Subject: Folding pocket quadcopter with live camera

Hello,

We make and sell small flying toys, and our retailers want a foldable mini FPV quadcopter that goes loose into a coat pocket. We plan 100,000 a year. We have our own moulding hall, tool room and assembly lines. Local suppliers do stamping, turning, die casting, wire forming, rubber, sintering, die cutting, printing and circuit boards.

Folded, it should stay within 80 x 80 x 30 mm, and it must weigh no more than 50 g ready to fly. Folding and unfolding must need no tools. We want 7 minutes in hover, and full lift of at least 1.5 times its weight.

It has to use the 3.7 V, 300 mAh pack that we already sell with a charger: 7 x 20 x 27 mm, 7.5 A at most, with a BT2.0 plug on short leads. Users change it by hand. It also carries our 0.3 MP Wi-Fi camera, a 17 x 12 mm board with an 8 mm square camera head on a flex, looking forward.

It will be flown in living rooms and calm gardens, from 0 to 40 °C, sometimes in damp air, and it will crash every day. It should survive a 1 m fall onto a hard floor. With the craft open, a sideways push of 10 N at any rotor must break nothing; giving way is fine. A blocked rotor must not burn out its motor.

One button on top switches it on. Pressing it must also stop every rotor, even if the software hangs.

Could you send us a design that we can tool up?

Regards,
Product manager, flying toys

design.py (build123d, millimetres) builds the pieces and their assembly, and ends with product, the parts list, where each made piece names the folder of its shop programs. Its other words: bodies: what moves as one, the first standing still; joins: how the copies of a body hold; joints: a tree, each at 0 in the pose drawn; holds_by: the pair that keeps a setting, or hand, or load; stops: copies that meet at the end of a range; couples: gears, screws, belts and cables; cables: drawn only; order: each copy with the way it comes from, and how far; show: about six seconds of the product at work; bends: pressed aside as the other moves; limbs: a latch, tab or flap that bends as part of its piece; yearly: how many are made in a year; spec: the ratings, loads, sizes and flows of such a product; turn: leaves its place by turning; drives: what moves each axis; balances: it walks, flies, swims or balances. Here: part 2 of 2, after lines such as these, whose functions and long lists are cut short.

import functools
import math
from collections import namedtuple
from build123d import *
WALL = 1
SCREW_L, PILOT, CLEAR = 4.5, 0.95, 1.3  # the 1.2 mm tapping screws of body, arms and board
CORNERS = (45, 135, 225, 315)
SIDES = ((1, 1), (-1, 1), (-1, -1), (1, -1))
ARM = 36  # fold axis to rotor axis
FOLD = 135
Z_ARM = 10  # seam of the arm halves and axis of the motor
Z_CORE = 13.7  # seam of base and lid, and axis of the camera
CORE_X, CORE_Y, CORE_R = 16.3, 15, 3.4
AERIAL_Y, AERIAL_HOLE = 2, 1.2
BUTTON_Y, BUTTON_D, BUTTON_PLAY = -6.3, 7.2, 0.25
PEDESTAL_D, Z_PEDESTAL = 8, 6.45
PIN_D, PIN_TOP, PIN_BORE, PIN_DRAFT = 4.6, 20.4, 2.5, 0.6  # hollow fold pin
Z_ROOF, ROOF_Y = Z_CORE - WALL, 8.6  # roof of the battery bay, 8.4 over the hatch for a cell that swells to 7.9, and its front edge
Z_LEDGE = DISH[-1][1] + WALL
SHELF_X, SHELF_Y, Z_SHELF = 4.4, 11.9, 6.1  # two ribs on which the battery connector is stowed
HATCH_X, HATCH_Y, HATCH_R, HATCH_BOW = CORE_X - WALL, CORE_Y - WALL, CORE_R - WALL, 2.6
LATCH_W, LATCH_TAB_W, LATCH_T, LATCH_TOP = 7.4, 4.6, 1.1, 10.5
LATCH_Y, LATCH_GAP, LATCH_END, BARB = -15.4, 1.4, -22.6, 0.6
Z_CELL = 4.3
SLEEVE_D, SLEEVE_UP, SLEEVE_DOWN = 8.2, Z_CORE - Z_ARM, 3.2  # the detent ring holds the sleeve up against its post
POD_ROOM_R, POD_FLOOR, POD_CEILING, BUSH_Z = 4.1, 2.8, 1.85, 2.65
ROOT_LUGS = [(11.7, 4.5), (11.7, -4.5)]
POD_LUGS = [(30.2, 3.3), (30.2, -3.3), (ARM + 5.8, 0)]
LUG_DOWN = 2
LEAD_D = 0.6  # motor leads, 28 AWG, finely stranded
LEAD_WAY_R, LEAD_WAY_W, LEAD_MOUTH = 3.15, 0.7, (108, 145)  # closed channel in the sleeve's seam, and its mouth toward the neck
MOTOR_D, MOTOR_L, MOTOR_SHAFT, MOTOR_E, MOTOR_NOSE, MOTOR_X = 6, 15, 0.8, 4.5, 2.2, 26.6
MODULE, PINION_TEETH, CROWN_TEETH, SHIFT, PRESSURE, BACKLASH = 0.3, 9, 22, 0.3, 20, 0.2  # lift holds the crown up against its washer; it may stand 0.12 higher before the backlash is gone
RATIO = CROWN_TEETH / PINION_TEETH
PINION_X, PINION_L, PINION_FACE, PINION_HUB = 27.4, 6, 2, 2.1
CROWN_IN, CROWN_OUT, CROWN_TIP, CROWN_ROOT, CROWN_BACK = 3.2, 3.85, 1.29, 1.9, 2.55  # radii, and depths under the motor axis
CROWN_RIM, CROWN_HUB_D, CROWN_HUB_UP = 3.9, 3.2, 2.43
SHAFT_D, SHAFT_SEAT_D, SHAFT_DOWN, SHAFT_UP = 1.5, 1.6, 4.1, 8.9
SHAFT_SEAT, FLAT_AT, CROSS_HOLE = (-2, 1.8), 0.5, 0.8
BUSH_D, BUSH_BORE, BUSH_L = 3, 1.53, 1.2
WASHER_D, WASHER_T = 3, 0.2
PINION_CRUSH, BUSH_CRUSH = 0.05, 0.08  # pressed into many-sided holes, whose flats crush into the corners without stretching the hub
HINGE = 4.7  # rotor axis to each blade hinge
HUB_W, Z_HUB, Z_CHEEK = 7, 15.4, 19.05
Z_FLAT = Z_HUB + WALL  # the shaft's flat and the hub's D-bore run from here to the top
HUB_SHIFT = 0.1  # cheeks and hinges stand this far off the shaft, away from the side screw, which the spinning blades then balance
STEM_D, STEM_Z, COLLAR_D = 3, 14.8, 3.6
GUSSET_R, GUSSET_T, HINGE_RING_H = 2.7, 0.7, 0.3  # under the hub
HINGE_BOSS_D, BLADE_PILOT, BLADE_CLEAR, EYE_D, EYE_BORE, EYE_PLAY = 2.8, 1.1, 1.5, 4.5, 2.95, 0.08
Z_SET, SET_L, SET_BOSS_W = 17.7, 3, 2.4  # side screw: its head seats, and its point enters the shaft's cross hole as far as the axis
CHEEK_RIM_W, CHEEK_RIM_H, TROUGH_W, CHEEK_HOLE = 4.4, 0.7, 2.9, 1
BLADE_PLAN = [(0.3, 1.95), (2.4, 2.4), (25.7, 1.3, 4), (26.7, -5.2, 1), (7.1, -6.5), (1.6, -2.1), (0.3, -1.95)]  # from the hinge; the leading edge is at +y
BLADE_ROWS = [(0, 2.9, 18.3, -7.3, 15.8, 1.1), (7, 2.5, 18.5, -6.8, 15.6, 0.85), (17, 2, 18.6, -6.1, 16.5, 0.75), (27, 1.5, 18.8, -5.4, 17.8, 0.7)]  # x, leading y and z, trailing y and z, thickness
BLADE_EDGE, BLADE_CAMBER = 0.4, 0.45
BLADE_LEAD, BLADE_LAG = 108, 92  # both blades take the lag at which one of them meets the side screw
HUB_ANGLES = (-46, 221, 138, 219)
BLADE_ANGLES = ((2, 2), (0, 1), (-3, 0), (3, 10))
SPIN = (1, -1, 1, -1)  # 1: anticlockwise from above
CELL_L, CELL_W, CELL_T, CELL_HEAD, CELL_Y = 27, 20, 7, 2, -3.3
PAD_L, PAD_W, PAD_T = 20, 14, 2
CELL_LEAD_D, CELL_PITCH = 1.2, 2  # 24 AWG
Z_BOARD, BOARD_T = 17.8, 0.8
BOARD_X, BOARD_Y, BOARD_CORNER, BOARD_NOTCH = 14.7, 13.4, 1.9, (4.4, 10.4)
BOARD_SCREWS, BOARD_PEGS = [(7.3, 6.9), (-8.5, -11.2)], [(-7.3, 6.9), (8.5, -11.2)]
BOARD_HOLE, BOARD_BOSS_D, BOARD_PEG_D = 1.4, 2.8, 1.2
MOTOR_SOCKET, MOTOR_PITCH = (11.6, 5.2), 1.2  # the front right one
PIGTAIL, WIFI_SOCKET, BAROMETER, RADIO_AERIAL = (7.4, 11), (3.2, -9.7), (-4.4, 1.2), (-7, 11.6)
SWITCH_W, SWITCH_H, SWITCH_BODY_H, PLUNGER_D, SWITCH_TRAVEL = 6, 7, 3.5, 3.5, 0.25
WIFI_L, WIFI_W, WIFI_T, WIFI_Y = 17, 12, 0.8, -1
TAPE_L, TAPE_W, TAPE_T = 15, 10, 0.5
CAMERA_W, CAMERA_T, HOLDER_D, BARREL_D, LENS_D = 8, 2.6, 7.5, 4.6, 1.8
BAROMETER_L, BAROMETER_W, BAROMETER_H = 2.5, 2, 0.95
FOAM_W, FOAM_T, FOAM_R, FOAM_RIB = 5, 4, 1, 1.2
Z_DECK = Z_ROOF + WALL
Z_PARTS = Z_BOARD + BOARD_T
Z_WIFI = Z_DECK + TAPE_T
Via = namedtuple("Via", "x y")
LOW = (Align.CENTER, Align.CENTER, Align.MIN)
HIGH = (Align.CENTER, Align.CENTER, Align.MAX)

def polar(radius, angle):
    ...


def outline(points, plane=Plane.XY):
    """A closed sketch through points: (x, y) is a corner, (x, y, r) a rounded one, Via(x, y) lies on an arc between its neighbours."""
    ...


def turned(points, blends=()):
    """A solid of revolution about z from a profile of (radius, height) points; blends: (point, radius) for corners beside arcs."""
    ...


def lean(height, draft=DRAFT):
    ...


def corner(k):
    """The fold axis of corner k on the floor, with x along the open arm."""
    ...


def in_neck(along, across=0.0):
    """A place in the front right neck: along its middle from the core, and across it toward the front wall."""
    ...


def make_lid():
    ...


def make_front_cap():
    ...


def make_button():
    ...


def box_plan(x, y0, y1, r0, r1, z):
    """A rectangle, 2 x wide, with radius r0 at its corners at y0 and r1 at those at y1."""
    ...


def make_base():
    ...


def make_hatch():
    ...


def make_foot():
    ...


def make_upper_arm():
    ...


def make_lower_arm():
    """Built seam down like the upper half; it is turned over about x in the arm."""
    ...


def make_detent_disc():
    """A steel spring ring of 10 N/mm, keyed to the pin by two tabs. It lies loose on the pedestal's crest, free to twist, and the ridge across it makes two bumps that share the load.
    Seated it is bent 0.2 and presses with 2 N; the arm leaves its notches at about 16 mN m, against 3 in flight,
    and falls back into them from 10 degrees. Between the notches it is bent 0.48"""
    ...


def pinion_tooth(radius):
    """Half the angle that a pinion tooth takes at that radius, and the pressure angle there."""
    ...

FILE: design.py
@functools.cache
def make_pinion():
    tip, root = MODULE * (PINION_TEETH / 2 + 1 + SHIFT), MODULE * (PINION_TEETH / 2 - 1.25 + SHIFT)
    base = MODULE * PINION_TEETH / 2 * math.cos(math.radians(PRESSURE))
    flank = [(r, math.degrees(pinion_tooth(r)[0])) for r in (root, base, (base + tip) / 2, tip)]
    points = []
    for k in range(PINION_TEETH):
        at = 360 * k / PINION_TEETH
        up, down = ([polar(r, at + side * half) for r, half in flank] for side in (-1, 1))
        points += [up[0], up[1], Via(*up[2]), up[3], down[3], Via(*down[2]), down[1], down[0]]
    bore, hub, deep = (MOTOR_SHAFT - PINION_CRUSH) / 2, PINION_HUB / 2, MOTOR_X + MOTOR_E + 0.1 - PINION_X
    with BuildPart() as pinion:
        extrude(outline(points, Plane.XY.offset(PINION_L - PINION_FACE)), amount=PINION_FACE)
        Cone(hub + 0.1, hub + 0.15, PINION_L - PINION_FACE, align=LOW)
        Cone(bore + 0.25, bore - 0.05, 0.4, align=LOW, mode=Mode.SUBTRACT)
        with BuildSketch():
            RegularPolygon(bore, 6, major_radius=False)
        extrude(amount=deep, mode=Mode.SUBTRACT)
    return pinion.part


def crown_tooth(radius):
    """The section of a face gear's tooth: the rack that rolls on the pinion at that radius."""
    rolling = radius / RATIO
    half, pressure = pinion_tooth(rolling)
    width = lambda depth: 2 * math.pi * radius / CROWN_TEETH - 2 * rolling * half - BACKLASH + 2 * (depth - rolling) * math.tan(pressure)
    tip, root = width(CROWN_TIP) / 2, min(width(CROWN_ROOT) / 2, math.pi * radius / CROWN_TEETH - 0.04)
    return outline([(-root, -CROWN_ROOT - 0.1), (root, -CROWN_ROOT - 0.1), (root, -CROWN_ROOT), (tip, -CROWN_TIP), (-tip, -CROWN_TIP), (-root, -CROWN_ROOT)], Plane.YZ.offset(radius))


@functools.cache
def make_crown_gear():
    """z = 0 is the motor's axis."""
    bore, hub = SHAFT_SEAT_D / 2 - 0.03, CROWN_HUB_D / 2
    with BuildPart() as tooth:
        loft([crown_tooth(CROWN_IN), crown_tooth(CROWN_OUT)], ruled=True)
    with BuildPart() as gear:
        add(turned([(bore + 0.15, -CROWN_BACK), (CROWN_OUT - 0.1, -CROWN_BACK), (CROWN_RIM, -CROWN_BACK + 0.2), (CROWN_RIM, -CROWN_ROOT), (hub + 0.2, -CROWN_ROOT), (hub, 0.2 - CROWN_ROOT),
                    (hub - 0.07, CROWN_HUB_UP), (bore + 0.15, CROWN_HUB_UP), (bore + 0.005, CROWN_HUB_UP - 0.3), (bore - 0.005, -CROWN_ROOT), (bore, 0.3 - CROWN_BACK)]))
        with PolarLocations(0, CROWN_TEETH):
            add(tooth.part)
    return gear.part


@functools.cache
def make_rotor_shaft():
    """z = 0 is the motor's axis. The gear sits on the knurled seat; the flat drives the hub, which stops on its shoulder, and the cross hole takes the lift."""
    r, seat = SHAFT_D / 2, SHAFT_SEAT_D / 2
    with BuildPart() as shaft:
        add(turned([(0, -SHAFT_DOWN), (r - 0.15, -SHAFT_DOWN), (r, 0.15 - SHAFT_DOWN), (r, SHAFT_SEAT[0]), (seat, SHAFT_SEAT[0]), (seat, SHAFT_SEAT[1]), (r, SHAFT_SEAT[1]),
                    (r, SHAFT_UP - 0.15), (r - 0.15, SHAFT_UP), (0, SHAFT_UP)]))
        with Locations((0, FLAT_AT + r, Z_FLAT - Z_ARM)):
            Box(SHAFT_D, SHAFT_D, SHAFT_UP, align=LOW, mode=Mode.SUBTRACT)
        with Locations(Location((0, 0, Z_SET - Z_ARM), (90, 0, 0))):
            Cylinder(CROSS_HOLE / 2, 2 * SHAFT_D, mode=Mode.SUBTRACT)
    return shaft.part


def make_bush():
    with BuildPart() as bush:
        Cylinder(BUSH_D / 2, BUSH_L, align=LOW)
        Hole(BUSH_BORE / 2)
        chamfer(bush.edges().filter_by(GeomType.CIRCLE), 0.1)
    return bush.part


def make_thrust_washer():
    with BuildPart() as washer:
        Cylinder(WASHER_D / 2, WASHER_T, align=LOW)
        Hole(SHAFT_D / 2 + 0.05)
    return washer.part


def make_motor():
    with BuildPart() as can:
        Cylinder(MOTOR_D / 2, MOTOR_L, align=HIGH)
        chamfer(can.edges().group_by(Axis.Z)[-1], 0.3)
        Cylinder(MOTOR_NOSE / 2, 0.5, align=LOW)
        with Locations((0, 0, -MOTOR_L)):
            Cylinder(MOTOR_D / 2 - 0.5, 0.8, mode=Mode.SUBTRACT)  # the brush cap lies 0.4 inside the rim
        with Locations((0, 0, 0.5)):
            Cylinder(MOTOR_SHAFT / 2 + 0.03, MOTOR_L - 1.5, align=HIGH, mode=Mode.SUBTRACT)
    return can.part


def make_motor_shaft():
    with BuildPart() as shaft:
        with Locations((0, 0, MOTOR_E)):
            Cylinder(MOTOR_SHAFT / 2, MOTOR_E + MOTOR_L - 3, align=HIGH)
        chamfer(shaft.edges().group_by(Axis.Z)[-1], 0.1)
    return shaft.part


# ---------------------------------------------------------------- rotor
def set_screw_hole():
    """Pilot hole of the side screw, from the bore outward along +y."""
    with BuildPart() as hole:
        with Locations(Location((0, 0, Z_SET), (-90, 0, 0))):
            Cylinder(PILOT / 2, HUB_W, align=LOW)
    return hole.part


@functools.cache
def hub_bore():
    """Round below, and a D from the shaft's shoulder up"""
    bore = SHAFT_D / 2 + 0.01
    with BuildPart() as room:
        add(turned([(0, STEM_Z), (bore + 0.2, STEM_Z), (bore, STEM_Z + 0.3), (bore, Z_CHEEK), (0, Z_CHEEK)]))
        with Locations((0, FLAT_AT + 0.01 + SHAFT_D / 2, Z_FLAT)):
            Box(2 * SHAFT_D, SHAFT_D, Z_CHEEK - Z_FLAT, align=LOW, mode=Mode.SUBTRACT)
    return room.part


@functools.cache
def make_hub():
    deck, hinges = Z_HUB + WALL, [(side * HINGE, -HUB_SHIFT) for side in (1, -1)]
    with BuildPart() as hub:
        with BuildSketch(Plane.XY.offset(Z_HUB)):
            with Locations((0, -HUB_SHIFT)):
                SlotCenterToCenter(2 * HINGE, HUB_W)
        extrude(amount=WALL)
        chamfer(hub.edges().group_by(Axis.Z)[0], 0.2)
        add(turned([(0, STEM_Z), (COLLAR_D / 2 - 0.1, STEM_Z), (COLLAR_D / 2, Z_HUB + 0.1), (STEM_D / 2 + 0.04, Z_HUB + 0.1), (STEM_D / 2, Z_CHEEK), (0, Z_CHEEK)]))
        gusset = outline([(-GUSSET_R, Z_HUB), (0.2 - COLLAR_D / 2, STEM_Z), (COLLAR_D / 2 - 0.2, STEM_Z), (GUSSET_R, Z_HUB)], Plane.XZ)
        for angle in (0, 90):
            extrude(gusset.rotate(Axis.Z, angle), amount=GUSSET_T / 2, both=True)
        r, ring = HINGE_BOSS_D / 2, Z_HUB - HINGE_RING_H
        with Locations(*hinges):
            add(turned([(0, ring), (r - 0.1, ring), (r, Z_HUB), (r, deck), (r - 0.03, Z_CHEEK - 0.2), (r - 0.15, Z_CHEEK), (0, Z_CHEEK)]))
        half = SET_BOSS_W / 2
        extrude(outline([(-half, deck), (half, deck), (half, Z_SET), Via(0, Z_SET + half), (-half, Z_SET)], Plane.XZ), amount=-SET_L)
        with Locations(*hinges):
            Hole(BLADE_PILOT / 2, 30)
        add(hub_bore(), mode=Mode.SUBTRACT)
        add(set_screw_hole(), mode=Mode.SUBTRACT)
    return hub.part


@functools.cache
def make_top_cheek():
    with BuildPart() as cheek:
        with BuildSketch():
            SlotCenterToCenter(2 * HINGE, HUB_W)
        extrude(amount=WALL)
        chamfer(cheek.edges().group_by(Axis.Z)[-1], 0.2)
        with BuildSketch(Plane.XY.offset(WALL)):
            SlotCenterToCenter(2 * HINGE, CHEEK_RIM_W)
        extrude(amount=CHEEK_RIM_H, taper=5)
        with BuildSketch(Plane.XY.offset(WALL)):
            with Locations((HINGE, 0), (-HINGE, 0)):
                Circle(TROUGH_W / 2)
            Rectangle(2 * HINGE - TROUGH_W - 1.2, TROUGH_W - 0.4)
        extrude(amount=CHEEK_RIM_H, taper=-3, mode=Mode.SUBTRACT)
        with Locations((HINGE, 0), (-HINGE, 0)):
            Hole(BLADE_CLEAR / 2, 5)
        Hole(CHEEK_HOLE / 2, 5)
    return cheek.part


def blade_section(row):
    x, lead_y, lead_z, trail_y, trail_z, thick = row
    y, z, edge = (lead_y + trail_y) / 2, (lead_z + trail_z) / 2 + BLADE_CAMBER, BLADE_EDGE / 2
    return outline([(lead_y, lead_z - edge), (lead_y, lead_z + edge), Via(y, z + thick / 2), (trail_y, trail_z + edge), (trail_y, trail_z - edge), Via(y, z - thick / 2)], Plane.YZ.offset(x))


@functools.cache
def make_blade_a():
    """Turns anticlockwise from above. The origin lies on its hinge."""
    low, high, bore = Z_HUB + WALL + EYE_PLAY, Z_CHEEK - EYE_PLAY, EYE_BORE / 2
    with BuildPart() as blade:
        loft([blade_section(row) for row in BLADE_ROWS])
        extrude(outline(BLADE_PLAN, Plane.XY.offset(Z_HUB)), amount=5, taper=PIN_DRAFT, mode=Mode.INTERSECT)
        add(turned([(0, low), (EYE_D / 2 - lean(Z_SET - low), low), (EYE_D / 2, Z_SET), (EYE_D / 2 - lean(high - Z_SET), high), (0, high)]))
        add(turned([(0, low), (bore + 0.15, low), (bore + 0.02, low + 0.2), (bore, high), (0, high)]), mode=Mode.SUBTRACT)
    return blade.part


@functools.cache
def make_blade_b():
    """Turns clockwise from above."""
    with BuildPart() as blade:
        add(make_blade_a())
        mirror(about=Plane.XZ, mode=Mode.REPLACE)
    return blade.part


def tapping_screw(d, length):
    """Pan head, cross recess, for plastics."""
    head, high = 0.95 * d, 0.83 * d
    with BuildPart() as screw:
        add(turned([(0, -length), (0.1 * d, -length), (d / 2, 0.8 * d - length), (d / 2, 0), (head, 0), (head, 0.55 * d), (0.7 * d, high), (0, high)]))
        recess = outline([(-0.55 * d, high), (-0.15 * d, 0.25 * d), (0.15 * d, 0.25 * d), (0.55 * d, high)], Plane.XZ)
        for angle in (0, 90):
            extrude(recess.rotate(Axis.Z, angle), amount=0.11 * d, both=True, mode=Mode.SUBTRACT)
    return screw.part


def make_small_screw():
    return tapping_screw(1.2, SCREW_L)


def make_side_screw():
    return tapping_screw(1.2, SET_L)


def make_blade_screw():
    return tapping_screw(1.4, 4)


# ---------------------------------------------------------------- electrics
def board_plan():
    x, y = BOARD_NOTCH
    half = [(BOARD_X - BOARD_CORNER, -BOARD_Y), (BOARD_X, BOARD_CORNER - BOARD_Y), (BOARD_X, BOARD_Y - BOARD_CORNER), (BOARD_X - BOARD_CORNER, BOARD_Y), (x, BOARD_Y), (x, y, 1)]
    return outline([*half, *[(-p[0], *p[1:]) for p in reversed(half)]])


def make_flight_board():
    with BuildPart() as board:
        extrude(board_plan(), amount=BOARD_T)
        with Locations(*BOARD_SCREWS, *BOARD_PEGS):
            Hole(BOARD_HOLE / 2)
    return board.part


def make_switch():
    with BuildPart() as body:
        Box(SWITCH_W, SWITCH_W, SWITCH_BODY_H, align=LOW)
        with GridLocations(7.5, 4.5, 2, 2):
            Box(1.6, 0.7, 0.3, align=LOW)
        with Locations((0, 0, SWITCH_BODY_H)):
            Cylinder(PLUNGER_D / 2 + 0.05, 0.8 + SWITCH_TRAVEL, align=HIGH, mode=Mode.SUBTRACT)
    return body.part


def make_switch_plunger():
    with BuildPart() as plunger:
        with Locations((0, 0, SWITCH_H)):
            Cylinder(PLUNGER_D / 2, SWITCH_H - SWITCH_BODY_H + 0.8, align=HIGH)
        chamfer(plunger.edges().group_by(Axis.Z)[-1], 0.15)
    return plunger.part


def socket_shell(width, depth, height, mouth):
    """A socket that stands on z = 0 and opens at y = mouth toward +y; the slot in its roof takes the plug's key."""
    with BuildPart() as shell:
        with Locations((0, mouth - depth / 2, 0)):
            Box(width, depth, height, align=LOW)
        with Locations((0, mouth, height / 2)):
            Box(width - 1, 2 * (depth - 1), height - 1, mode=Mode.SUBTRACT)
            Box(1.1, 2 * (depth - 1), height, align=LOW, mode=Mode.SUBTRACT)
    return shell.part


def plug_shell(width, depth, height, mouth, grip):
    """The keyed plug as it sits in that socket."""
    with BuildPart() as plug:
        with Locations((0, mouth - (depth - 1) / 2, height / 2)):
            Box(width - 0.97, depth - 1, height - 1)
            Box(1, depth - 1, height / 2 - 0.1, align=LOW)
        with Locations((0, mouth + grip / 2, height / 2)):
            Box(width, grip, height - 0.4)
    return plug.part


MOTOR_PLUG = (4.2, 4.5, 1.55, 2.5)  # Pico-EZmate 1.2, two poles: width, depth, height, mouth
WIFI_PLUG = (5, 4.25, 2.9, 2.55)  # JST SH, three poles
CELL_PLUG = (5.9, 6, 3.5, 6)  # BT2.0, two round pins 2 apart
GRIP, CELL_GRIP = 0.8, 5


def motor_plug_plan(grow):
    """The motor plug from above, with the two ribs that key it."""
    width, depth, height, mouth = MOTOR_PLUG
    with BuildSketch(Plane.XY.offset(height)) as plan:
        with Locations((0, mouth)):
            Rectangle(width - 1.2 + grow, depth - 0.8, align=(Align.CENTER, Align.MAX))
        with Locations((0, mouth - 1.4)):
            Rectangle(width - 0.5, 0.7)
    return plan.sketch


def make_motor_socket():
    """An open tray: the plug is pressed in from above, and its leads leave toward +y."""
    width, depth, height, mouth = MOTOR_PLUG
    with BuildPart() as tray:
        with Locations((0, mouth - depth / 2, 0)):
            Box(width, depth, height, align=LOW)
        extrude(motor_plug_plan(0), amount=0.35 - height, mode=Mode.SUBTRACT)
    return tray.part


def make_motor_plug():
    with BuildPart() as plug:
        extrude(motor_plug_plan(0.03), amount=0.35 - MOTOR_PLUG[2])
    return plug.part


def make_wifi_socket():
    return socket_shell(*WIFI_PLUG)


def make_wifi_plug():
    return plug_shell(*WIFI_PLUG, GRIP)


def make_cell_socket():
    return socket_shell(*CELL_PLUG)


def make_cell_plug():
    return plug_shell(*CELL_PLUG, CELL_GRIP)


def make_cell():
    with BuildPart() as cell:
        with Locations((-CELL_HEAD / 2, 0, 0)):
            Box(CELL_L - CELL_HEAD, CELL_W, CELL_T, align=LOW)
        fillet(cell.edges().filter_by(Axis.X), 1.5)
        chamfer(cell.faces().sort_by(Axis.X)[0].edges(), 0.5)
    return cell.part


def make_cell_protection():
    with BuildPart() as head:
        with Locations(((CELL_L - CELL_HEAD) / 2, 0, 0.5)):
            Box(CELL_HEAD, CELL_W - 1.5, CELL_T - 1, align=LOW)
        fillet(head.faces().sort_by(Axis.X)[-1].edges(), 0.5)
    return head.part


def foam_block(length, width, thickness):
    with BuildPart() as foam:
        with BuildSketch():
            RectangleRounded(length, width, FOAM_R)
        extrude(amount=thickness)
    return foam.part


def make_cell_pad():
    """Soft foam: a new cell squeezes it by 30 %, with about 1.5 N."""
    return foam_block(PAD_L, PAD_W, PAD_T)


def make_wifi_tape():
    return foam_block(TAPE_L, TAPE_W, TAPE_T)


def make_barometer():
    with BuildPart() as sensor:
        Box(BAROMETER_L, BAROMETER_W, BAROMETER_H, align=LOW)
    return sensor.part


def make_barometer_foam():
    """Stuck to the lid by its top. Its bare, open-cell underside is squeezed over the sensor, whose vent stays free."""
    return foam_block(FOAM_W, FOAM_W, FOAM_T)


def make_wifi_board():
    with BuildPart() as module:
        Box(WIFI_L, WIFI_W, WIFI_T, align=LOW)
        with Locations((0, WIFI_W / 2 - 1.5, WIFI_T)):
            Box(8, 3, 1, align=LOW)  # socket of the flex
        with Locations((0.5, -1.5, WIFI_T)):
            Box(6, 6, 0.9, align=LOW)  # video and Wi-Fi chip
        with Locations((6, -3.5, WIFI_T), (-5.5, 0.5, WIFI_T)):
            Box(3, 2.5, 0.8, align=LOW)  # crystal and flash
    return module.part


def make_camera():
    """Looks along +z; z = 0 lies on the inside of the front wall."""
    nose = WALL + 0.3
    with BuildPart() as camera:
        Box(CAMERA_W, CAMERA_W, CAMERA_T, align=HIGH)
        add(turned([(0, 0), (HOLDER_D / 2, 0), (HOLDER_D / 2, nose), (BARREL_D / 2 + 0.5, nose), (BARREL_D / 2 + 0.3, nose - 0.6), (BARREL_D / 2, nose - 0.6), (BARREL_D / 2, nose),
                    (BARREL_D / 2 - 0.6, nose), (LENS_D / 2, nose - 0.5), (LENS_D / 2, nose - 0.8), (0, nose - 0.8)]))
    return camera.part


def make_camera_lens():
    with BuildPart() as lens:
        add(turned([(0, WALL - 0.5), (LENS_D / 2, WALL - 0.5), (LENS_D / 2, WALL - 0.25), Via(LENS_D / 4, WALL - 0.06), (0, WALL)]))
    return lens.part


def make_camera_flex():
    with BuildPart() as flex:
        extrude(box_plan(3, WIFI_Y + WIFI_W / 2, HATCH_Y - CAMERA_T, 0, 0, Z_WIFI + WIFI_T + 0.4), amount=0.2)
    return flex.part


# ---------------------------------------------------------------- places
ARMS = range(4)
OVER = Rot(180, 0, 0)
ALONG_X = Rot(0, 90, 0)
ARM_AT = [corner(k) * Pos(0, 0, Z_ARM) for k in ARMS]
POD_AT = [at * Pos(ARM, 0, 0) for at in ARM_AT]
MOTOR_AT = [at * Pos(MOTOR_X, 0, 0) * ALONG_X for at in ARM_AT]
HUB_AT = [corner(k) * Pos(ARM, 0, 0) * Rot(0, 0, HUB_ANGLES[k] - CORNERS[k]) for k in ARMS]
CHEEK_AT = [at * Pos(0, -HUB_SHIFT, 0) for at in HUB_AT]
HINGE_AT = [[CHEEK_AT[k] * Rot(0, 0, 180 * j) * Pos(HINGE, 0, 0) for j in (0, 1)] for k in ARMS]
SOCKET_AT = [Pos(sx * MOTOR_SOCKET[0], sy * MOTOR_SOCKET[1], Z_PARTS) * Rot(0, 0, 90 - 90 * sy) for sx, sy in SIDES]
WIFI_SOCKET_AT = Pos(*WIFI_SOCKET, Z_BOARD) * Rot(0, 0, 90) * Rot(0, 180, 0)
CELL_SOCKET_AT = Pos(-CELL_PLUG[1], HATCH_Y - 0.15 - CELL_PLUG[0] / 2, Z_SHELF) * Rot(0, 0, -90)  # stowed across the front of the bay, under the camera
CAMERA_AT = Pos(0, HATCH_Y, Z_CORE) * Rot(-90, 0, 0)
SWITCH_AT = Pos(0, BUTTON_Y, Z_PARTS)
CELL_AT = Pos(0, CELL_Y, Z_CELL)


def blade_places(spin):
    return [HINGE_AT[k][j] * Rot(0, 0, BLADE_ANGLES[k][j]) for k in ARMS for j in (0, 1) if SPIN[k] == spin]


if __name__ == "__main__":
    bush, small_screw, blade_screw, side_screw = make_bush(), make_small_screw(), make_blade_screw(), make_side_screw()
    motor, motor_shaft, washer, foot, socket, plug = make_motor(), make_motor_shaft(), make_thrust_washer(), make_foot(), make_motor_socket(), make_motor_plug()
    assembly = Compound(children=[
        Pos(0, 0, 0) * make_base(),  # Base-1
        Pos(0, 0, 0) * make_lid(),  # Lid-1
        *[corner(k) * make_front_cap() for k in (0, 1)],  # Front cap
        Pos(0, BUTTON_Y, 0) * make_button(),  # Button-1
        Pos(0, 0, 0) * make_hatch(),  # Hatch-1
        *[corner(k) * foot for k in ARMS],  # Foot
        *[corner(k) * Pos(0, 0, PIN_TOP - WALL) * OVER * small_screw for k in ARMS],  # Body screw
        *[corner(k) * Pos(0, 0, Z_PEDESTAL) * make_detent_disc() for k in ARMS],  # Detent disc
        *[at * OVER * make_lower_arm() for at in ARM_AT],  # Lower arm
        *[at * make_upper_arm() for at in ARM_AT],  # Upper arm
        *[at * Pos(x, y, -LUG_DOWN) * OVER * small_screw for at in ARM_AT for x, y in ROOT_LUGS + POD_LUGS],  # Arm screw
        *[at * motor for at in MOTOR_AT],  # Motor
        *[at * motor_shaft for at in MOTOR_AT],  # Motor shaft
        *[at * Pos(PINION_X, 0, 0) * ALONG_X * make_pinion() for at in ARM_AT],  # Pinion
        *[at * Rot(0, 0, 180 / CROWN_TEETH) * make_crown_gear() for at in POD_AT],  # Crown gear
        *[at * Pos(0, 0, Z_ARM) * make_rotor_shaft() for at in HUB_AT],  # Rotor shaft
        *[at * Pos(0, 0, z) * bush for at in POD_AT for z in (-BUSH_Z - BUSH_L, BUSH_Z)],  # Bush
        *[at * Pos(0, 0, CROWN_HUB_UP) * washer for at in POD_AT],  # Thrust washer
        *[at * make_hub() for at in HUB_AT],  # Hub
        *[at * Pos(0, 0, Z_CHEEK) * make_top_cheek() for at in CHEEK_AT],  # Top cheek
        *[at * make_blade_a() for at in blade_places(1)],  # Blade A
        *[at * make_blade_b() for at in blade_places(-1)],  # Blade B
        *[at * Pos(0, 0, Z_CHEEK + WALL) * blade_screw for pair in HINGE_AT for at in pair],  # Blade screw
        *[at * Pos(0, SET_L, Z_SET) * Rot(-90, 0, 0) * side_screw for at in HUB_AT],  # Side screw
        Pos(0, 0, Z_BOARD) * make_flight_board(),  # Flight board-1
        *[Pos(x, y, Z_PARTS) * small_screw for x, y in BOARD_SCREWS],  # Board screw
        SWITCH_AT * make_switch(),  # Switch-1
        SWITCH_AT * make_switch_plunger(),  # Switch plunger-1
        *[at * socket for at in SOCKET_AT],  # Motor socket
        *[at * plug for at in SOCKET_AT],  # Motor plug
        WIFI_SOCKET_AT * make_wifi_socket(),  # Wifi socket-1
        WIFI_SOCKET_AT * make_wifi_plug(),  # Wifi plug-1
        CELL_SOCKET_AT * make_cell_socket(),  # Cell socket-1
        CELL_SOCKET_AT * make_cell_plug(),  # Cell plug-1
        Pos(*BAROMETER, Z_PARTS) * make_barometer(),  # Barometer-1
        Pos(*BAROMETER, Z_PARTS) * make_barometer_foam(),  # Barometer foam-1
        Pos(0, WIFI_Y, Z_DECK) * make_wifi_tape(),  # Wifi tape-1
        Pos(0, WIFI_Y, Z_WIFI) * make_wifi_board(),  # Wifi board-1
        CAMERA_AT * make_camera(),  # Camera-1
        CAMERA_AT * make_camera_lens(),  # Camera lens-1
        Pos(0, 0, 0) * make_camera_flex(),  # Camera flex-1
        Pos(0, CELL_Y, Z_ROOF - PAD_T) * make_cell_pad(),  # Cell pad-1
        CELL_AT * make_cell(),  # Cell-1
        CELL_AT * make_cell_protection(),  # Cell protection-1
    ])


# ---------------------------------------------------------------- product
def spot(place, x=0.0, y=0.0, z=0.0):
    return [round(v, 3) for v in (place * Pos(x, y, z)).position]


def way(place, x, y, z):
    return [round(v, 4) for v in ((place * Pos(x, y, z)).position - place.position).normalized()]


def copies(name, first, count=1):
    return [f"{name}-{first + i}" for i in range(count)]


def each(name):
    return copies(name, 1, 4)


def blade(k, j):
    return f"Blade {'A' if SPIN[k] > 0 else 'B'}-{k // 2 * 2 + j + 1}"


def cable(d, finish, points):
    """A lead through (body, place) points, which heads from the point before to the one after."""
    spots = [Vector(p) for _, p in points]
    heads = [(spots[min(i + 1, len(spots) - 1)] - p).normalized() + (p - spots[max(i - 1, 0)]).normalized() if 0 < i < len(spots) - 1 else spots[max(i, 1)] - spots[max(i, 1) - 1] for i, p in enumerate(spots)]
    return {"d": d, "finish": finish, "through": [[body, [round(v, 2) for v in p], [round(v, 3) for v in head.normalized()]] for (body, _), p, head in zip(points, spots, heads)]}


def motor_lead(k, side):
    """From the brush cap through the sleeve's channel, in a hanging loop in the neck, and up through the clip to its plug.
    The loop holds the 7 mm that the folded arm draws out past the end of the neck wall."""
    (sx, sy), at, lift = SIDES[k], ARM_AT[k], LEAD_D / 2 * side
    rear, turn = MOTOR_X - MOTOR_L + 0.4, sx * sy
    in_arm = [(rear, 1.2 * side, 0), (rear - 1, 1.2 * side, 0), (7.5, 0.6 + 0.4 * side, lift), (4.8, 1.05, lift), (3.4, 1.6, lift),
              *[(*polar(LEAD_WAY_R, angle), lift) for angle in (50, 75, 100)], (*polar(SLEEVE_D / 2 + LEAD_D / 2, sum(LEAD_MOUTH) / 2 + 9), lift)]
    to_neck = spot(at, -5.6, 1.5 - lift * turn, -1 + lift)
    loop = [(*in_neck(along, -lift), z) for along, z in ((7.6, 6.2), (5.4, 4.5), (2.6, 5.3), (1.5, 8), (1.5, Z_CORE), (1.5, Z_BOARD), (-0.3, Z_PARTS + 1.3))]
    x, y, z = MOTOR_SOCKET[0] + MOTOR_PITCH / 2 * side, MOTOR_SOCKET[1] + MOTOR_PLUG[3], Z_PARTS + 1
    in_core = [(x + 0.4, y + 2.4, z + 0.3), (x, y + 0.6, z), (x, y, z)]
    colour = (("white", "black"), ("red", "blue"))[SPIN[k] > 0][side * turn < 0]  # white or red goes to pin 1
    return cable(LEAD_D, f"{colour} plastic", [*[(f"arm {k + 1}", spot(at, *p)) for p in in_arm], ("frame", to_neck), *[("frame", (sx * px, sy * py, pz)) for px, py, pz in loop + in_core]])


def cell_pole(side, along):
    """A place on one pole of the battery connector, from the socket's back. Plus (side 1) lies toward the nose, in plug and socket alike."""
    return spot(CELL_SOCKET_AT, -side * CELL_PITCH / 2, along, CELL_PLUG[2] / 2)

def cell_lead(side):
    """Runs about 27 mm from the cell's protection board, along its top and round to the plug."""
    end = cell_pole(side, CELL_PLUG[3] + CELL_GRIP)
    x, top = (CELL_L - CELL_HEAD) / 2 + side * CELL_LEAD_D / 2 + 0.15, Z_CELL + CELL_T - 0.5
    over = [(x, CELL_Y + y, top + z) for y, z in ((-6, 0), (-5.3, 0.6), (-3, 0.75), (5, 0.75), (10, 0.75))]
    down = [(x - 1.4, end[1] - 1, top - 0.8), (end[0] + 2 + 0.3 * side, end[1], end[2] + 0.2), end]
    return cable(CELL_LEAD_D, "red plastic" if side > 0 else "black plastic", [("frame", p) for p in over + down])


def pigtail(side):
    """Soldered through the flight board, and stowed behind the camera. It is 35 mm long, so the socket follows the cell out of the bay
    and hangs 15 mm and more below the belly, where plug and socket are each held between two fingers."""
    end, r = cell_pole(side, 0), 3 * CELL_LEAD_D
    x, y, z, lane = PIGTAIL[0] - side * CELL_PITCH / 2, PIGTAIL[1], 12.9 + side * 0.65, (ROOF_Y + HATCH_Y - CAMERA_T) / 2
    behind = [(x, y, Z_BOARD), (x - 0.1, y - 0.1, Z_BOARD - 1), (x - 1.6, lane + 0.1, z + 1), (x - 4.5, lane, z), (-2.5, lane, z), (-6, (lane + end[1]) / 2, z + 0.9)]
    turn = [(-9.5 + polar(r, a)[0], end[1], end[2] + r + polar(r, a)[1]) for a in range(90, 271, 45)]
    return cable(CELL_LEAD_D, "red plastic" if side > 0 else "black plastic", [("frame", p) for p in (*behind, *turn, end)])


def wifi_lead(i):
    """Loops under the flight board, so that it can be plugged in before the board is screwed down."""
    x, y, z = WIFI_SOCKET[0] - WIFI_PLUG[3] - GRIP, WIFI_SOCKET[1] + i - 1, Z_BOARD - WIFI_PLUG[2] / 2
    pad, wide = (1 - WIFI_L / 2, WIFI_Y + 4 - i, Z_WIFI + WIFI_T + 0.25), 0.6 * (2 - i)
    loop = [(-9, pad[1], pad[2]), (-12.4 - wide, pad[1] - 3.5, 15.4), (-12.4 - wide, -4.6, 15.4), (-9, -7.7 - wide, 15.5), (-5.5, -7.9 - wide * 1.2, 15.6), (x - 1.5, y, z - 0.3), (x, y, z)]
    return cable(0.5, ("red", "black", "yellow")[i] + " plastic", [("frame", p) for p in (pad, *loop)])


def wifi_aerial():
    """An open-ended wire. It leaves through the right wall, and lies in the lower saucer under the folded arm."""
    pad, way_out = Z_WIFI + WIFI_T + 0.45, Z_CORE + AERIAL_HOLE / 2
    inside_core = [(6, AERIAL_Y, pad), (8.5, AERIAL_Y, pad), (13.5, AERIAL_Y, way_out), (CORE_X, AERIAL_Y, way_out)]
    outside = [(18.6, AERIAL_Y, 13.3), (19.6, AERIAL_Y, 10.6), (19.8, AERIAL_Y, 7.2), (22.3, AERIAL_Y + 0.3, 4.4), (26, 4.5, 3.8), (27.3, 10, 4)]
    return cable(0.9, "black rubber", [("frame", p) for p in inside_core + outside])


def radio_aerial():
    """An open-ended quarter wave, 31 mm. It rises from the flight board and runs back inside the lid's ridge, 6 mm clear of the copper."""
    rise = [(*RADIO_AERIAL, Z_PARTS), (*RADIO_AERIAL, Z_PARTS + 1), (-6.2, 11.4, 21.4), (-3.6, 10.4, 23)]
    ridge = [(-1, 8.4, 24.4), (1.6, 4.5, 24.8), (4.2, -0.3, 24.8), (10.1, -9.4, 24.7)]
    return cable(0.5, "grey plastic", [("frame", p) for p in rise + ridge])


def arm_steps(k):
    n, up, down = k + 1, [0, 0, 1], [0, 0, -1]
    out, side = way(ARM_AT[k], 1, 0, 0), way(HUB_AT[k], 0, 1, 0)
    return [
        {"group": f"drive {n}", "steps": [{"put": [f"Motor-{n}", f"Motor shaft-{n}"]}, {"put": [f"Pinion-{n}"], "from": out, "travel": 8}]},
        {"group": f"spindle {n}", "steps": [{"put": [f"Crown gear-{n}"]}, {"put": [f"Rotor shaft-{n}"], "from": up, "travel": 12}, {"put": [f"Thrust washer-{n}"], "from": up, "travel": 10}]},
        {"group": f"arm top {n}", "steps": [{"put": [f"Upper arm-{n}"]}, {"put": [f"Bush-{2 * n}"], "from": down, "travel": 8}]},
        {"group": f"arm {n}", "steps": [{"put": [f"Lower arm-{n}"]}, {"put": [f"Bush-{2 * n - 1}"], "from": up, "travel": 8}, {"put": [f"@spindle {n}"], "from": up, "travel": 10},
                                        {"put": [f"@drive {n}"], "from": up, "travel": 15}, {"put": [f"@arm top {n}"], "from": up, "travel": 12}, {"put": copies("Arm screw", 5 * k + 1, 5), "from": down, "travel": 10}]},
        {"group": f"rotor {n}", "steps": [{"put": [f"Hub-{n}"]}, {"put": [blade(k, 0), blade(k, 1)], "from": up, "travel": 8}, {"put": [f"Top cheek-{n}"], "from": up, "travel": 6},
                                          {"put": copies("Blade screw", 2 * k + 1, 2), "from": up, "travel": 8}]},
    ]


def stowed(k):
    """The rotor turned across its arm, with both blades swung back toward the root."""
    hub, first, second = STOWED[SPIN[k]]
    turn = (CORNERS[k] + hub - HUB_ANGLES[k] + 180) % 360 - 180
    return {f"rotor {k + 1}": turn, f"blade {k + 1}a": first - BLADE_ANGLES[k][0], f"blade {k + 1}b": second - BLADE_ANGLES[k][1]}


def arm_joints(k):
    n, z = k + 1, [0, 0, 1]
    return [
        {"name": f"fold {n}", "type": "hinge", "on": "frame", "moves": f"arm {n}", "at": spot(ARM_AT[k]), "axis": z, "range": [0, FOLD], "after": stowed(k), "holds_by": [f"Detent disc-{n}", f"Lower arm-{n}"]},
        {"name": f"rotor {n}", "type": "hinge", "on": f"arm {n}", "moves": f"rotor {n}", "at": spot(POD_AT[k]), "axis": z},
        {"name": f"motor {n}", "type": "hinge", "on": f"arm {n}", "moves": f"armature {n}", "at": spot(MOTOR_AT[k]), "axis": way(ARM_AT[k], 1, 0, 0)},
        # A blade swings freely, and is pulled straight when the rotor spins.
        *[{"name": f"blade {n}{c}", "type": "hinge", "on": f"rotor {n}", "moves": f"blade {n}{c}", "at": spot(HINGE_AT[k][j], z=Z_SET), "axis": z,
           "range": sorted(SPIN[k] * end - BLADE_ANGLES[k][j] for end in (BLADE_LEAD, -BLADE_LAG)), "holds_by": "load"} for j, c in enumerate("ab")],
    ]


def made(folder, material="ABS", finish="#1c1c1e plastic", **more):
    return {"folder": folder, "material": material, "finish": finish, **more}


def bought(name, material, finish, grams, **more):
    return {"bought": name, "material": material, "finish": finish, "grams": grams, **more}


STOWED = {1: (-90, -84, 106), -1: (-75, -104, 78)}  # by spin: hub to the arm, and each blade to the hub
MOTOR = "coreless motor 6 x 15, shaft 0.8, 3.7 V, 63000 rpm, 1.3 ohm"
CELL = "lithium polymer pouch cell 702025, 3.7 V, 300 mAh, 25C, with protection board and thermistor"
CAMERA = "Wi-Fi camera module 0.3 MP, 3.7 V 0.8 W, sensor on a flex"
SWITCH = "tactile switch 6 x 6 x 7, surface mount, 1.6 N"
UP, DOWN = [0, 0, 1], [0, 0, -1]
SPUN = {f"rotor {k + 1}": SPIN[k] * 360 for k in ARMS}
STOW = {name: value for k in ARMS for name, value in stowed(k).items()}

product = {
    "name": "Foldable mini FPV quadcopter",
    "yearly": 100000,
    "balances": True,
    "pieces": {
        "Base": made("base", "PC"), "Lid": made("lid"), "Front cap": made("front_cap"), "Hatch": made("hatch"),
        "Button": made("button", finish="#c8202c plastic"),
        "Upper arm": made("upper_arm", "PA6", "#111113 plastic"), "Lower arm": made("lower_arm", "PA6", "#111113 plastic"),
        "Hub": made("hub", "PA6", "#111113 plastic"), "Top cheek": made("top_cheek", "PA6", "#111113 plastic"),
        "Blade A": made("blade_a", "PA6", "#26262b plastic"), "Blade B": made("blade_b", "PA6", "#26262b plastic"),
        "Detent disc": made("detent_disc", "spring steel", "blackened steel", flexible=True),
        "Pinion": made("pinion", "acetal (POM)", "white plastic"), "Crown gear": made("crown_gear", "PA6", "white plastic"),
        "Rotor shaft": made("rotor_shaft", "stainless steel 420", "steel"),
        "Flight board": made("flight_board", "FR4", "#1e6b3a plastic"),
        "Foot": made("foot", "foam", "black foam"), "Cell pad": made("cell_pad", "foam", "black foam"),
        "Wifi tape": made("wifi_tape", "foam", "white foam"), "Barometer foam": made("barometer_foam", "foam", "dark grey foam"),
        "Arm screw": {"bought": "TAPPING 1.2x4.5", "finish": "nickel"}, "Board screw": {"bought": "TAPPING 1.2x4.5", "finish": "nickel"},
        "Side screw": {"bought": "TAPPING 1.2x3", "finish": "nickel"}, "Blade screw": {"bought": "TAPPING 1.4x4", "finish": "nickel"},
        "Body screw": {"bought": "TAPPING 1.2x4.5", "finish": "nickel"},
        "Bush": bought("oiled sintered bronze micro bush 1.5 x 3 x 1.2", "sintered bronze", "bronze", 0.04),
        "Thrust washer": bought("PTFE shim washer 1.6 x 3 x 0.2", "PTFE", "white plastic", 0.002),
        "Motor": bought(MOTOR, "steel, nickel plated", "nickel", 1.6), "Motor shaft": bought(MOTOR, "stainless steel", "steel", 0.087),
        "Switch": bought(SWITCH, "PA6", "black plastic", 0.25), "Switch plunger": bought(SWITCH, "acetal (POM)", "grey plastic", 0.05),
        "Barometer": bought("BMP280 pressure sensor, 3 V", "steel, nickel plated", "nickel", 0.01),
        "Motor socket": bought("Pico-EZmate 1.2 header 78171, 2 poles, 3 A", "PA6", "black plastic", 0.04),
        "Motor plug": bought("Pico-EZmate 1.2 plug 78172, 2 poles, 3 A on 28 AWG", "PA6", "black plastic", 0.03),
        "Wifi socket": bought("JST SH header, 3 poles, angled, 1 A", "PA6", "white plastic", 0.07),
        "Wifi plug": bought("JST SH plug, 3 poles, 1 A", "PA6", "white plastic", 0.04),
        "Cell socket": bought("BT2.0 battery socket for leads, 2 poles, 9 A", "PA6", "white plastic", 0.15),
        "Cell plug": bought("BT2.0 battery plug, 2 poles, 9 A", "PA6", "white plastic", 0.12),
        "Wifi board": bought(CAMERA, "FR4", "black paint", 1.2), "Camera": bought(CAMERA, "PC", "black plastic", 0.4),
        "Camera lens": bought(CAMERA, "glass", "#1b2a55 plastic", 0.01), "Camera flex": bought(CAMERA, "polyimide and copper", "#d08020 plastic", 0.03, flexible=True),
        "Cell": bought(CELL, "foil pouch, lithium polymer", "silver foil", 7.4), "Cell protection": bought(CELL, "circuit board under polyimide tape", "yellow tape", 0.5),
    },
    "bodies": {
        "frame": ["Base-1"],
        "button": ["Button-1", "Switch plunger-1"],
        **{f"arm {k + 1}": [f"Lower arm-{k + 1}", f"Upper arm-{k + 1}", f"Motor-{k + 1}", *copies("Bush", 2 * k + 1, 2), *copies("Arm screw", 5 * k + 1, 5)] for k in ARMS},
        **{f"armature {n}": [f"Motor shaft-{n}", f"Pinion-{n}"] for n in (1, 2, 3, 4)},
        **{f"rotor {k + 1}": [*[f"{name}-{k + 1}" for name in ("Rotor shaft", "Crown gear", "Thrust washer", "Hub", "Top cheek", "Side screw")], *copies("Blade screw", 2 * k + 1, 2)] for k in ARMS},
        **{f"blade {k + 1}{c}": [blade(k, j)] for k in ARMS for j, c in enumerate("ab")},
    },
    "joins": [
        ["Hatch-1", "Base-1", "snap"], ["Button-1", "Switch plunger-1", "press"], ["Cell pad-1", "Base-1", "glue"], ["Wifi tape-1", "Base-1", "glue"], ["Wifi board-1", "Wifi tape-1", "glue"], ["Camera-1", "Base-1", "glue"],
        ["Barometer foam-1", "Lid-1", "glue"], ["Wifi plug-1", "Wifi socket-1", "press"], ["Cell plug-1", "Cell socket-1", "press"],
        *[[part, "Flight board-1", "solder"] for part in ("Switch-1", "Barometer-1", "Wifi socket-1", *each("Motor socket"))],
        *[join for n in (1, 2, 3, 4) for join in (
            [f"Foot-{n}", "Base-1", "glue"], [f"Motor plug-{n}", f"Motor socket-{n}", "press"], [f"Pinion-{n}", f"Motor shaft-{n}", "press"], [f"Crown gear-{n}", f"Rotor shaft-{n}", "press"],
            [f"Bush-{2 * n - 1}", f"Lower arm-{n}", "press"], [f"Bush-{2 * n}", f"Upper arm-{n}", "press"])],
    ],
    "joints": [
        *[joint for k in ARMS for joint in arm_joints(k)],
        {"name": "button", "type": "slide", "on": "frame", "moves": "button", "at": spot(SWITCH_AT, z=SWITCH_H), "axis": DOWN, "range": [0, SWITCH_TRAVEL], "holds_by": ["Switch-1", "Switch plunger-1"]},
    ],
    "limbs": [{"name": "latch", "of": "Hatch-1", "box": [[-LATCH_W, LATCH_END - 1, 0], [LATCH_W, LATCH_Y - LATCH_T - LATCH_GAP / 2, LATCH_TOP - 0.8]], "at": [0, LATCH_Y - 1.5 * LATCH_T - LATCH_GAP, LATCH_TOP - 0.8], "axis": [1, 0, 0], "range": [0, 10.5]}],
    "stops": [{"joint": f"fold {n}", "at": end, "between": [f"Lower arm-{n}", "Base-1"]} for n in (1, 2, 3, 4) for end in (0, FOLD)],
    "couples": [{"follows": f"motor {n}", "drive": f"rotor {n}", "ratio": -RATIO, "between": [f"Pinion-{n}", f"Crown gear-{n}"]} for n in (1, 2, 3, 4)],
    "bends": [[f"Detent disc-{n}", f"Lower arm-{n}"] for n in (1, 2, 3, 4)],
    # Each motor gives 0.53 mN m at 1 A and 41,000 rpm, and 1.6 mN m stalled. Through 9 : 22 at 85 % the rotor turns at 16,800 rpm and lifts 19 g;
    # at 52 g it hovers at 13,900 rpm and 2.9 V, for about 6.3 minutes with a reserve left in the cell.
    "drives": [{"joint": f"rotor {n}", "by": [f"Motor-{n}", f"Motor shaft-{n}"], "rated": 0.0011, "peak": 0.0033, "speed": 100000, "brake": False} for n in (1, 2, 3, 4)],
    # Rails: BAT, 3.7 V from the cell (7.5 A at most, 4.3 A at full thrust, 2.4 A in hover), by its 24 AWG leads, the BT2.0 plug (9 A) and the pigtail to the flight board.
    #   Each motor (1 A, 2.8 A stalled) lies between BAT and its own AO3400A (5.7 A) with a free-wheel diode, by two 28 AWG leads and a Pico-EZmate plug (3 A).
    #   All four plugs have BAT on pin 1; the motors are bought in two hands, which their leads' colours tell apart. The crown gear turns the sense round:
    #   a clockwise motor (seen on its shaft; red and blue) drives each anticlockwise rotor, front right and rear left, and an anticlockwise one (white and black) the other two.
    #   SW, 3.7 V 0.3 A behind the AO3401A that the button latches, feeds the tail lamp, and the Wi-Fi camera by the red and black leads; the yellow one brings its commands.
    #   +3V0, 60 mA from the XC6206, feeds controller, radio, inertial sensor, barometer, current amplifier and the button's lamp on the board.
    # All current returns through a 5 milliohm shunt, which an INA180A2 reads at 0.25 V an ampere. The controller starts the motors in turn on a 0.3 s ramp, and cuts them at 6.5 A in all, or when
    #   1.2 A more than the throttle explains has flowed for 0.1 s: one blocked rotor adds 1.8 A, and its motor warms by 1 K. The cell's protection board cuts a short circuit.
    # The button holds the controller in reset by a diode, so the pull-downs shut all four gates whatever the program does; the radio's stop command takes them low too.
    #   There are no brakes or encoders.
    "cables": [
        *[motor_lead(k, side) for k in ARMS for side in (1, -1)], *[lead(side) for lead in (cell_lead, pigtail) for side in (1, -1)], *[wifi_lead(i) for i in range(3)],
        wifi_aerial(), radio_aerial(),
    ],
    "order": [
        *[step for k in ARMS for step in arm_steps(k)],
        {"group": "board", "steps": [
            {"put": ["Flight board-1"]}, {"put": ["Switch-1", "Switch plunger-1"], "from": UP, "travel": 5}, {"put": ["Barometer-1", *each("Motor socket")], "from": UP, "travel": 5},
            {"put": ["Wifi socket-1"], "from": DOWN, "travel": 5},
            {"put": ["Button-1"], "from": UP, "travel": 5}, {"put": ["Wifi plug-1"], "path": [[-3.3, 0, 0], [0, 0, -8]]}]},
        {"group": "lid", "steps": [{"put": ["Lid-1"]}, {"put": ["Barometer foam-1"], "from": DOWN, "travel": 12}]},
        {"put": ["Base-1"]},
        {"put": ["Wifi tape-1"], "from": UP, "travel": 10},
        {"put": ["Wifi board-1", "Camera flex-1", "Camera-1", "Camera lens-1"], "from": UP, "travel": 12},
        {"put": ["@board"], "from": UP, "travel": 12},
        {"put": copies("Board screw", 1, 2), "from": UP, "travel": 14},
        {"put": each("Detent disc"), "from": UP, "travel": 16},
        *[{"put": [f"@arm {n}"], "from": UP, "travel": 16} for n in (1, 2, 3, 4)],
        {"put": each("Motor plug"), "from": UP, "travel": 10},
        {"put": ["@lid"], "from": UP, "travel": 14},
        {"put": copies("Front cap", 1, 2), "from": UP, "travel": 8},
        {"put": each("Body screw"), "from": DOWN, "travel": 25},
        {"put": each("Foot"), "from": DOWN, "travel": 4},
        *[{"put": [f"@rotor {n}"], "from": UP, "travel": 12} for n in (1, 2, 3, 4)],
        *[{"put": [f"Side screw-{k + 1}"], "from": way(HUB_AT[k], 0, 1, 0), "travel": 5} for k in ARMS],
        {"put": ["Cell pad-1"], "from": DOWN, "travel": 14},
        {"group": "connector", "steps": [{"put": ["Cell socket-1"]}, {"put": ["Cell plug-1"], "from": way(CELL_SOCKET_AT, 0, 1, 0), "travel": 8}]},  # mated outside, on the pigtail
        {"put": ["@connector"], "path": [[0, -3, 0], [0, 0, -14]]},
        {"put": ["Cell-1", "Cell protection-1"], "from": DOWN, "travel": 14},
        {"put": ["Hatch-1"], "turn": {"at": [0, HATCH_Y - HATCH_BOW, Z_LEDGE], "axis": [1, 0, 0], "angle": 19}, "path": [[0, -2.6, -0.9], [0, 0, -10]]},
    ],
    "show": [
        {"move": STOW, "seconds": 0.8},
        {"move": {f"fold {n}": FOLD for n in (1, 2, 3, 4)}, "seconds": 1.2},
        {"move": {f"fold {n}": 0 for n in (1, 2, 3, 4)}, "seconds": 1.2},
        {"move": {name: 0 for name in STOW}, "seconds": 0.7},
        {"move": {"button": SWITCH_TRAVEL}, "seconds": 0.2},
        {"move": {"button": 0}, "light": True, "seconds": 0.2},
        {"move": SPUN, "seconds": 0.6, "steady": True},
    ],
    "spec": {"grams": 52, "volts": 3.7, "watts": 9, "run_hours": 0.105},
}
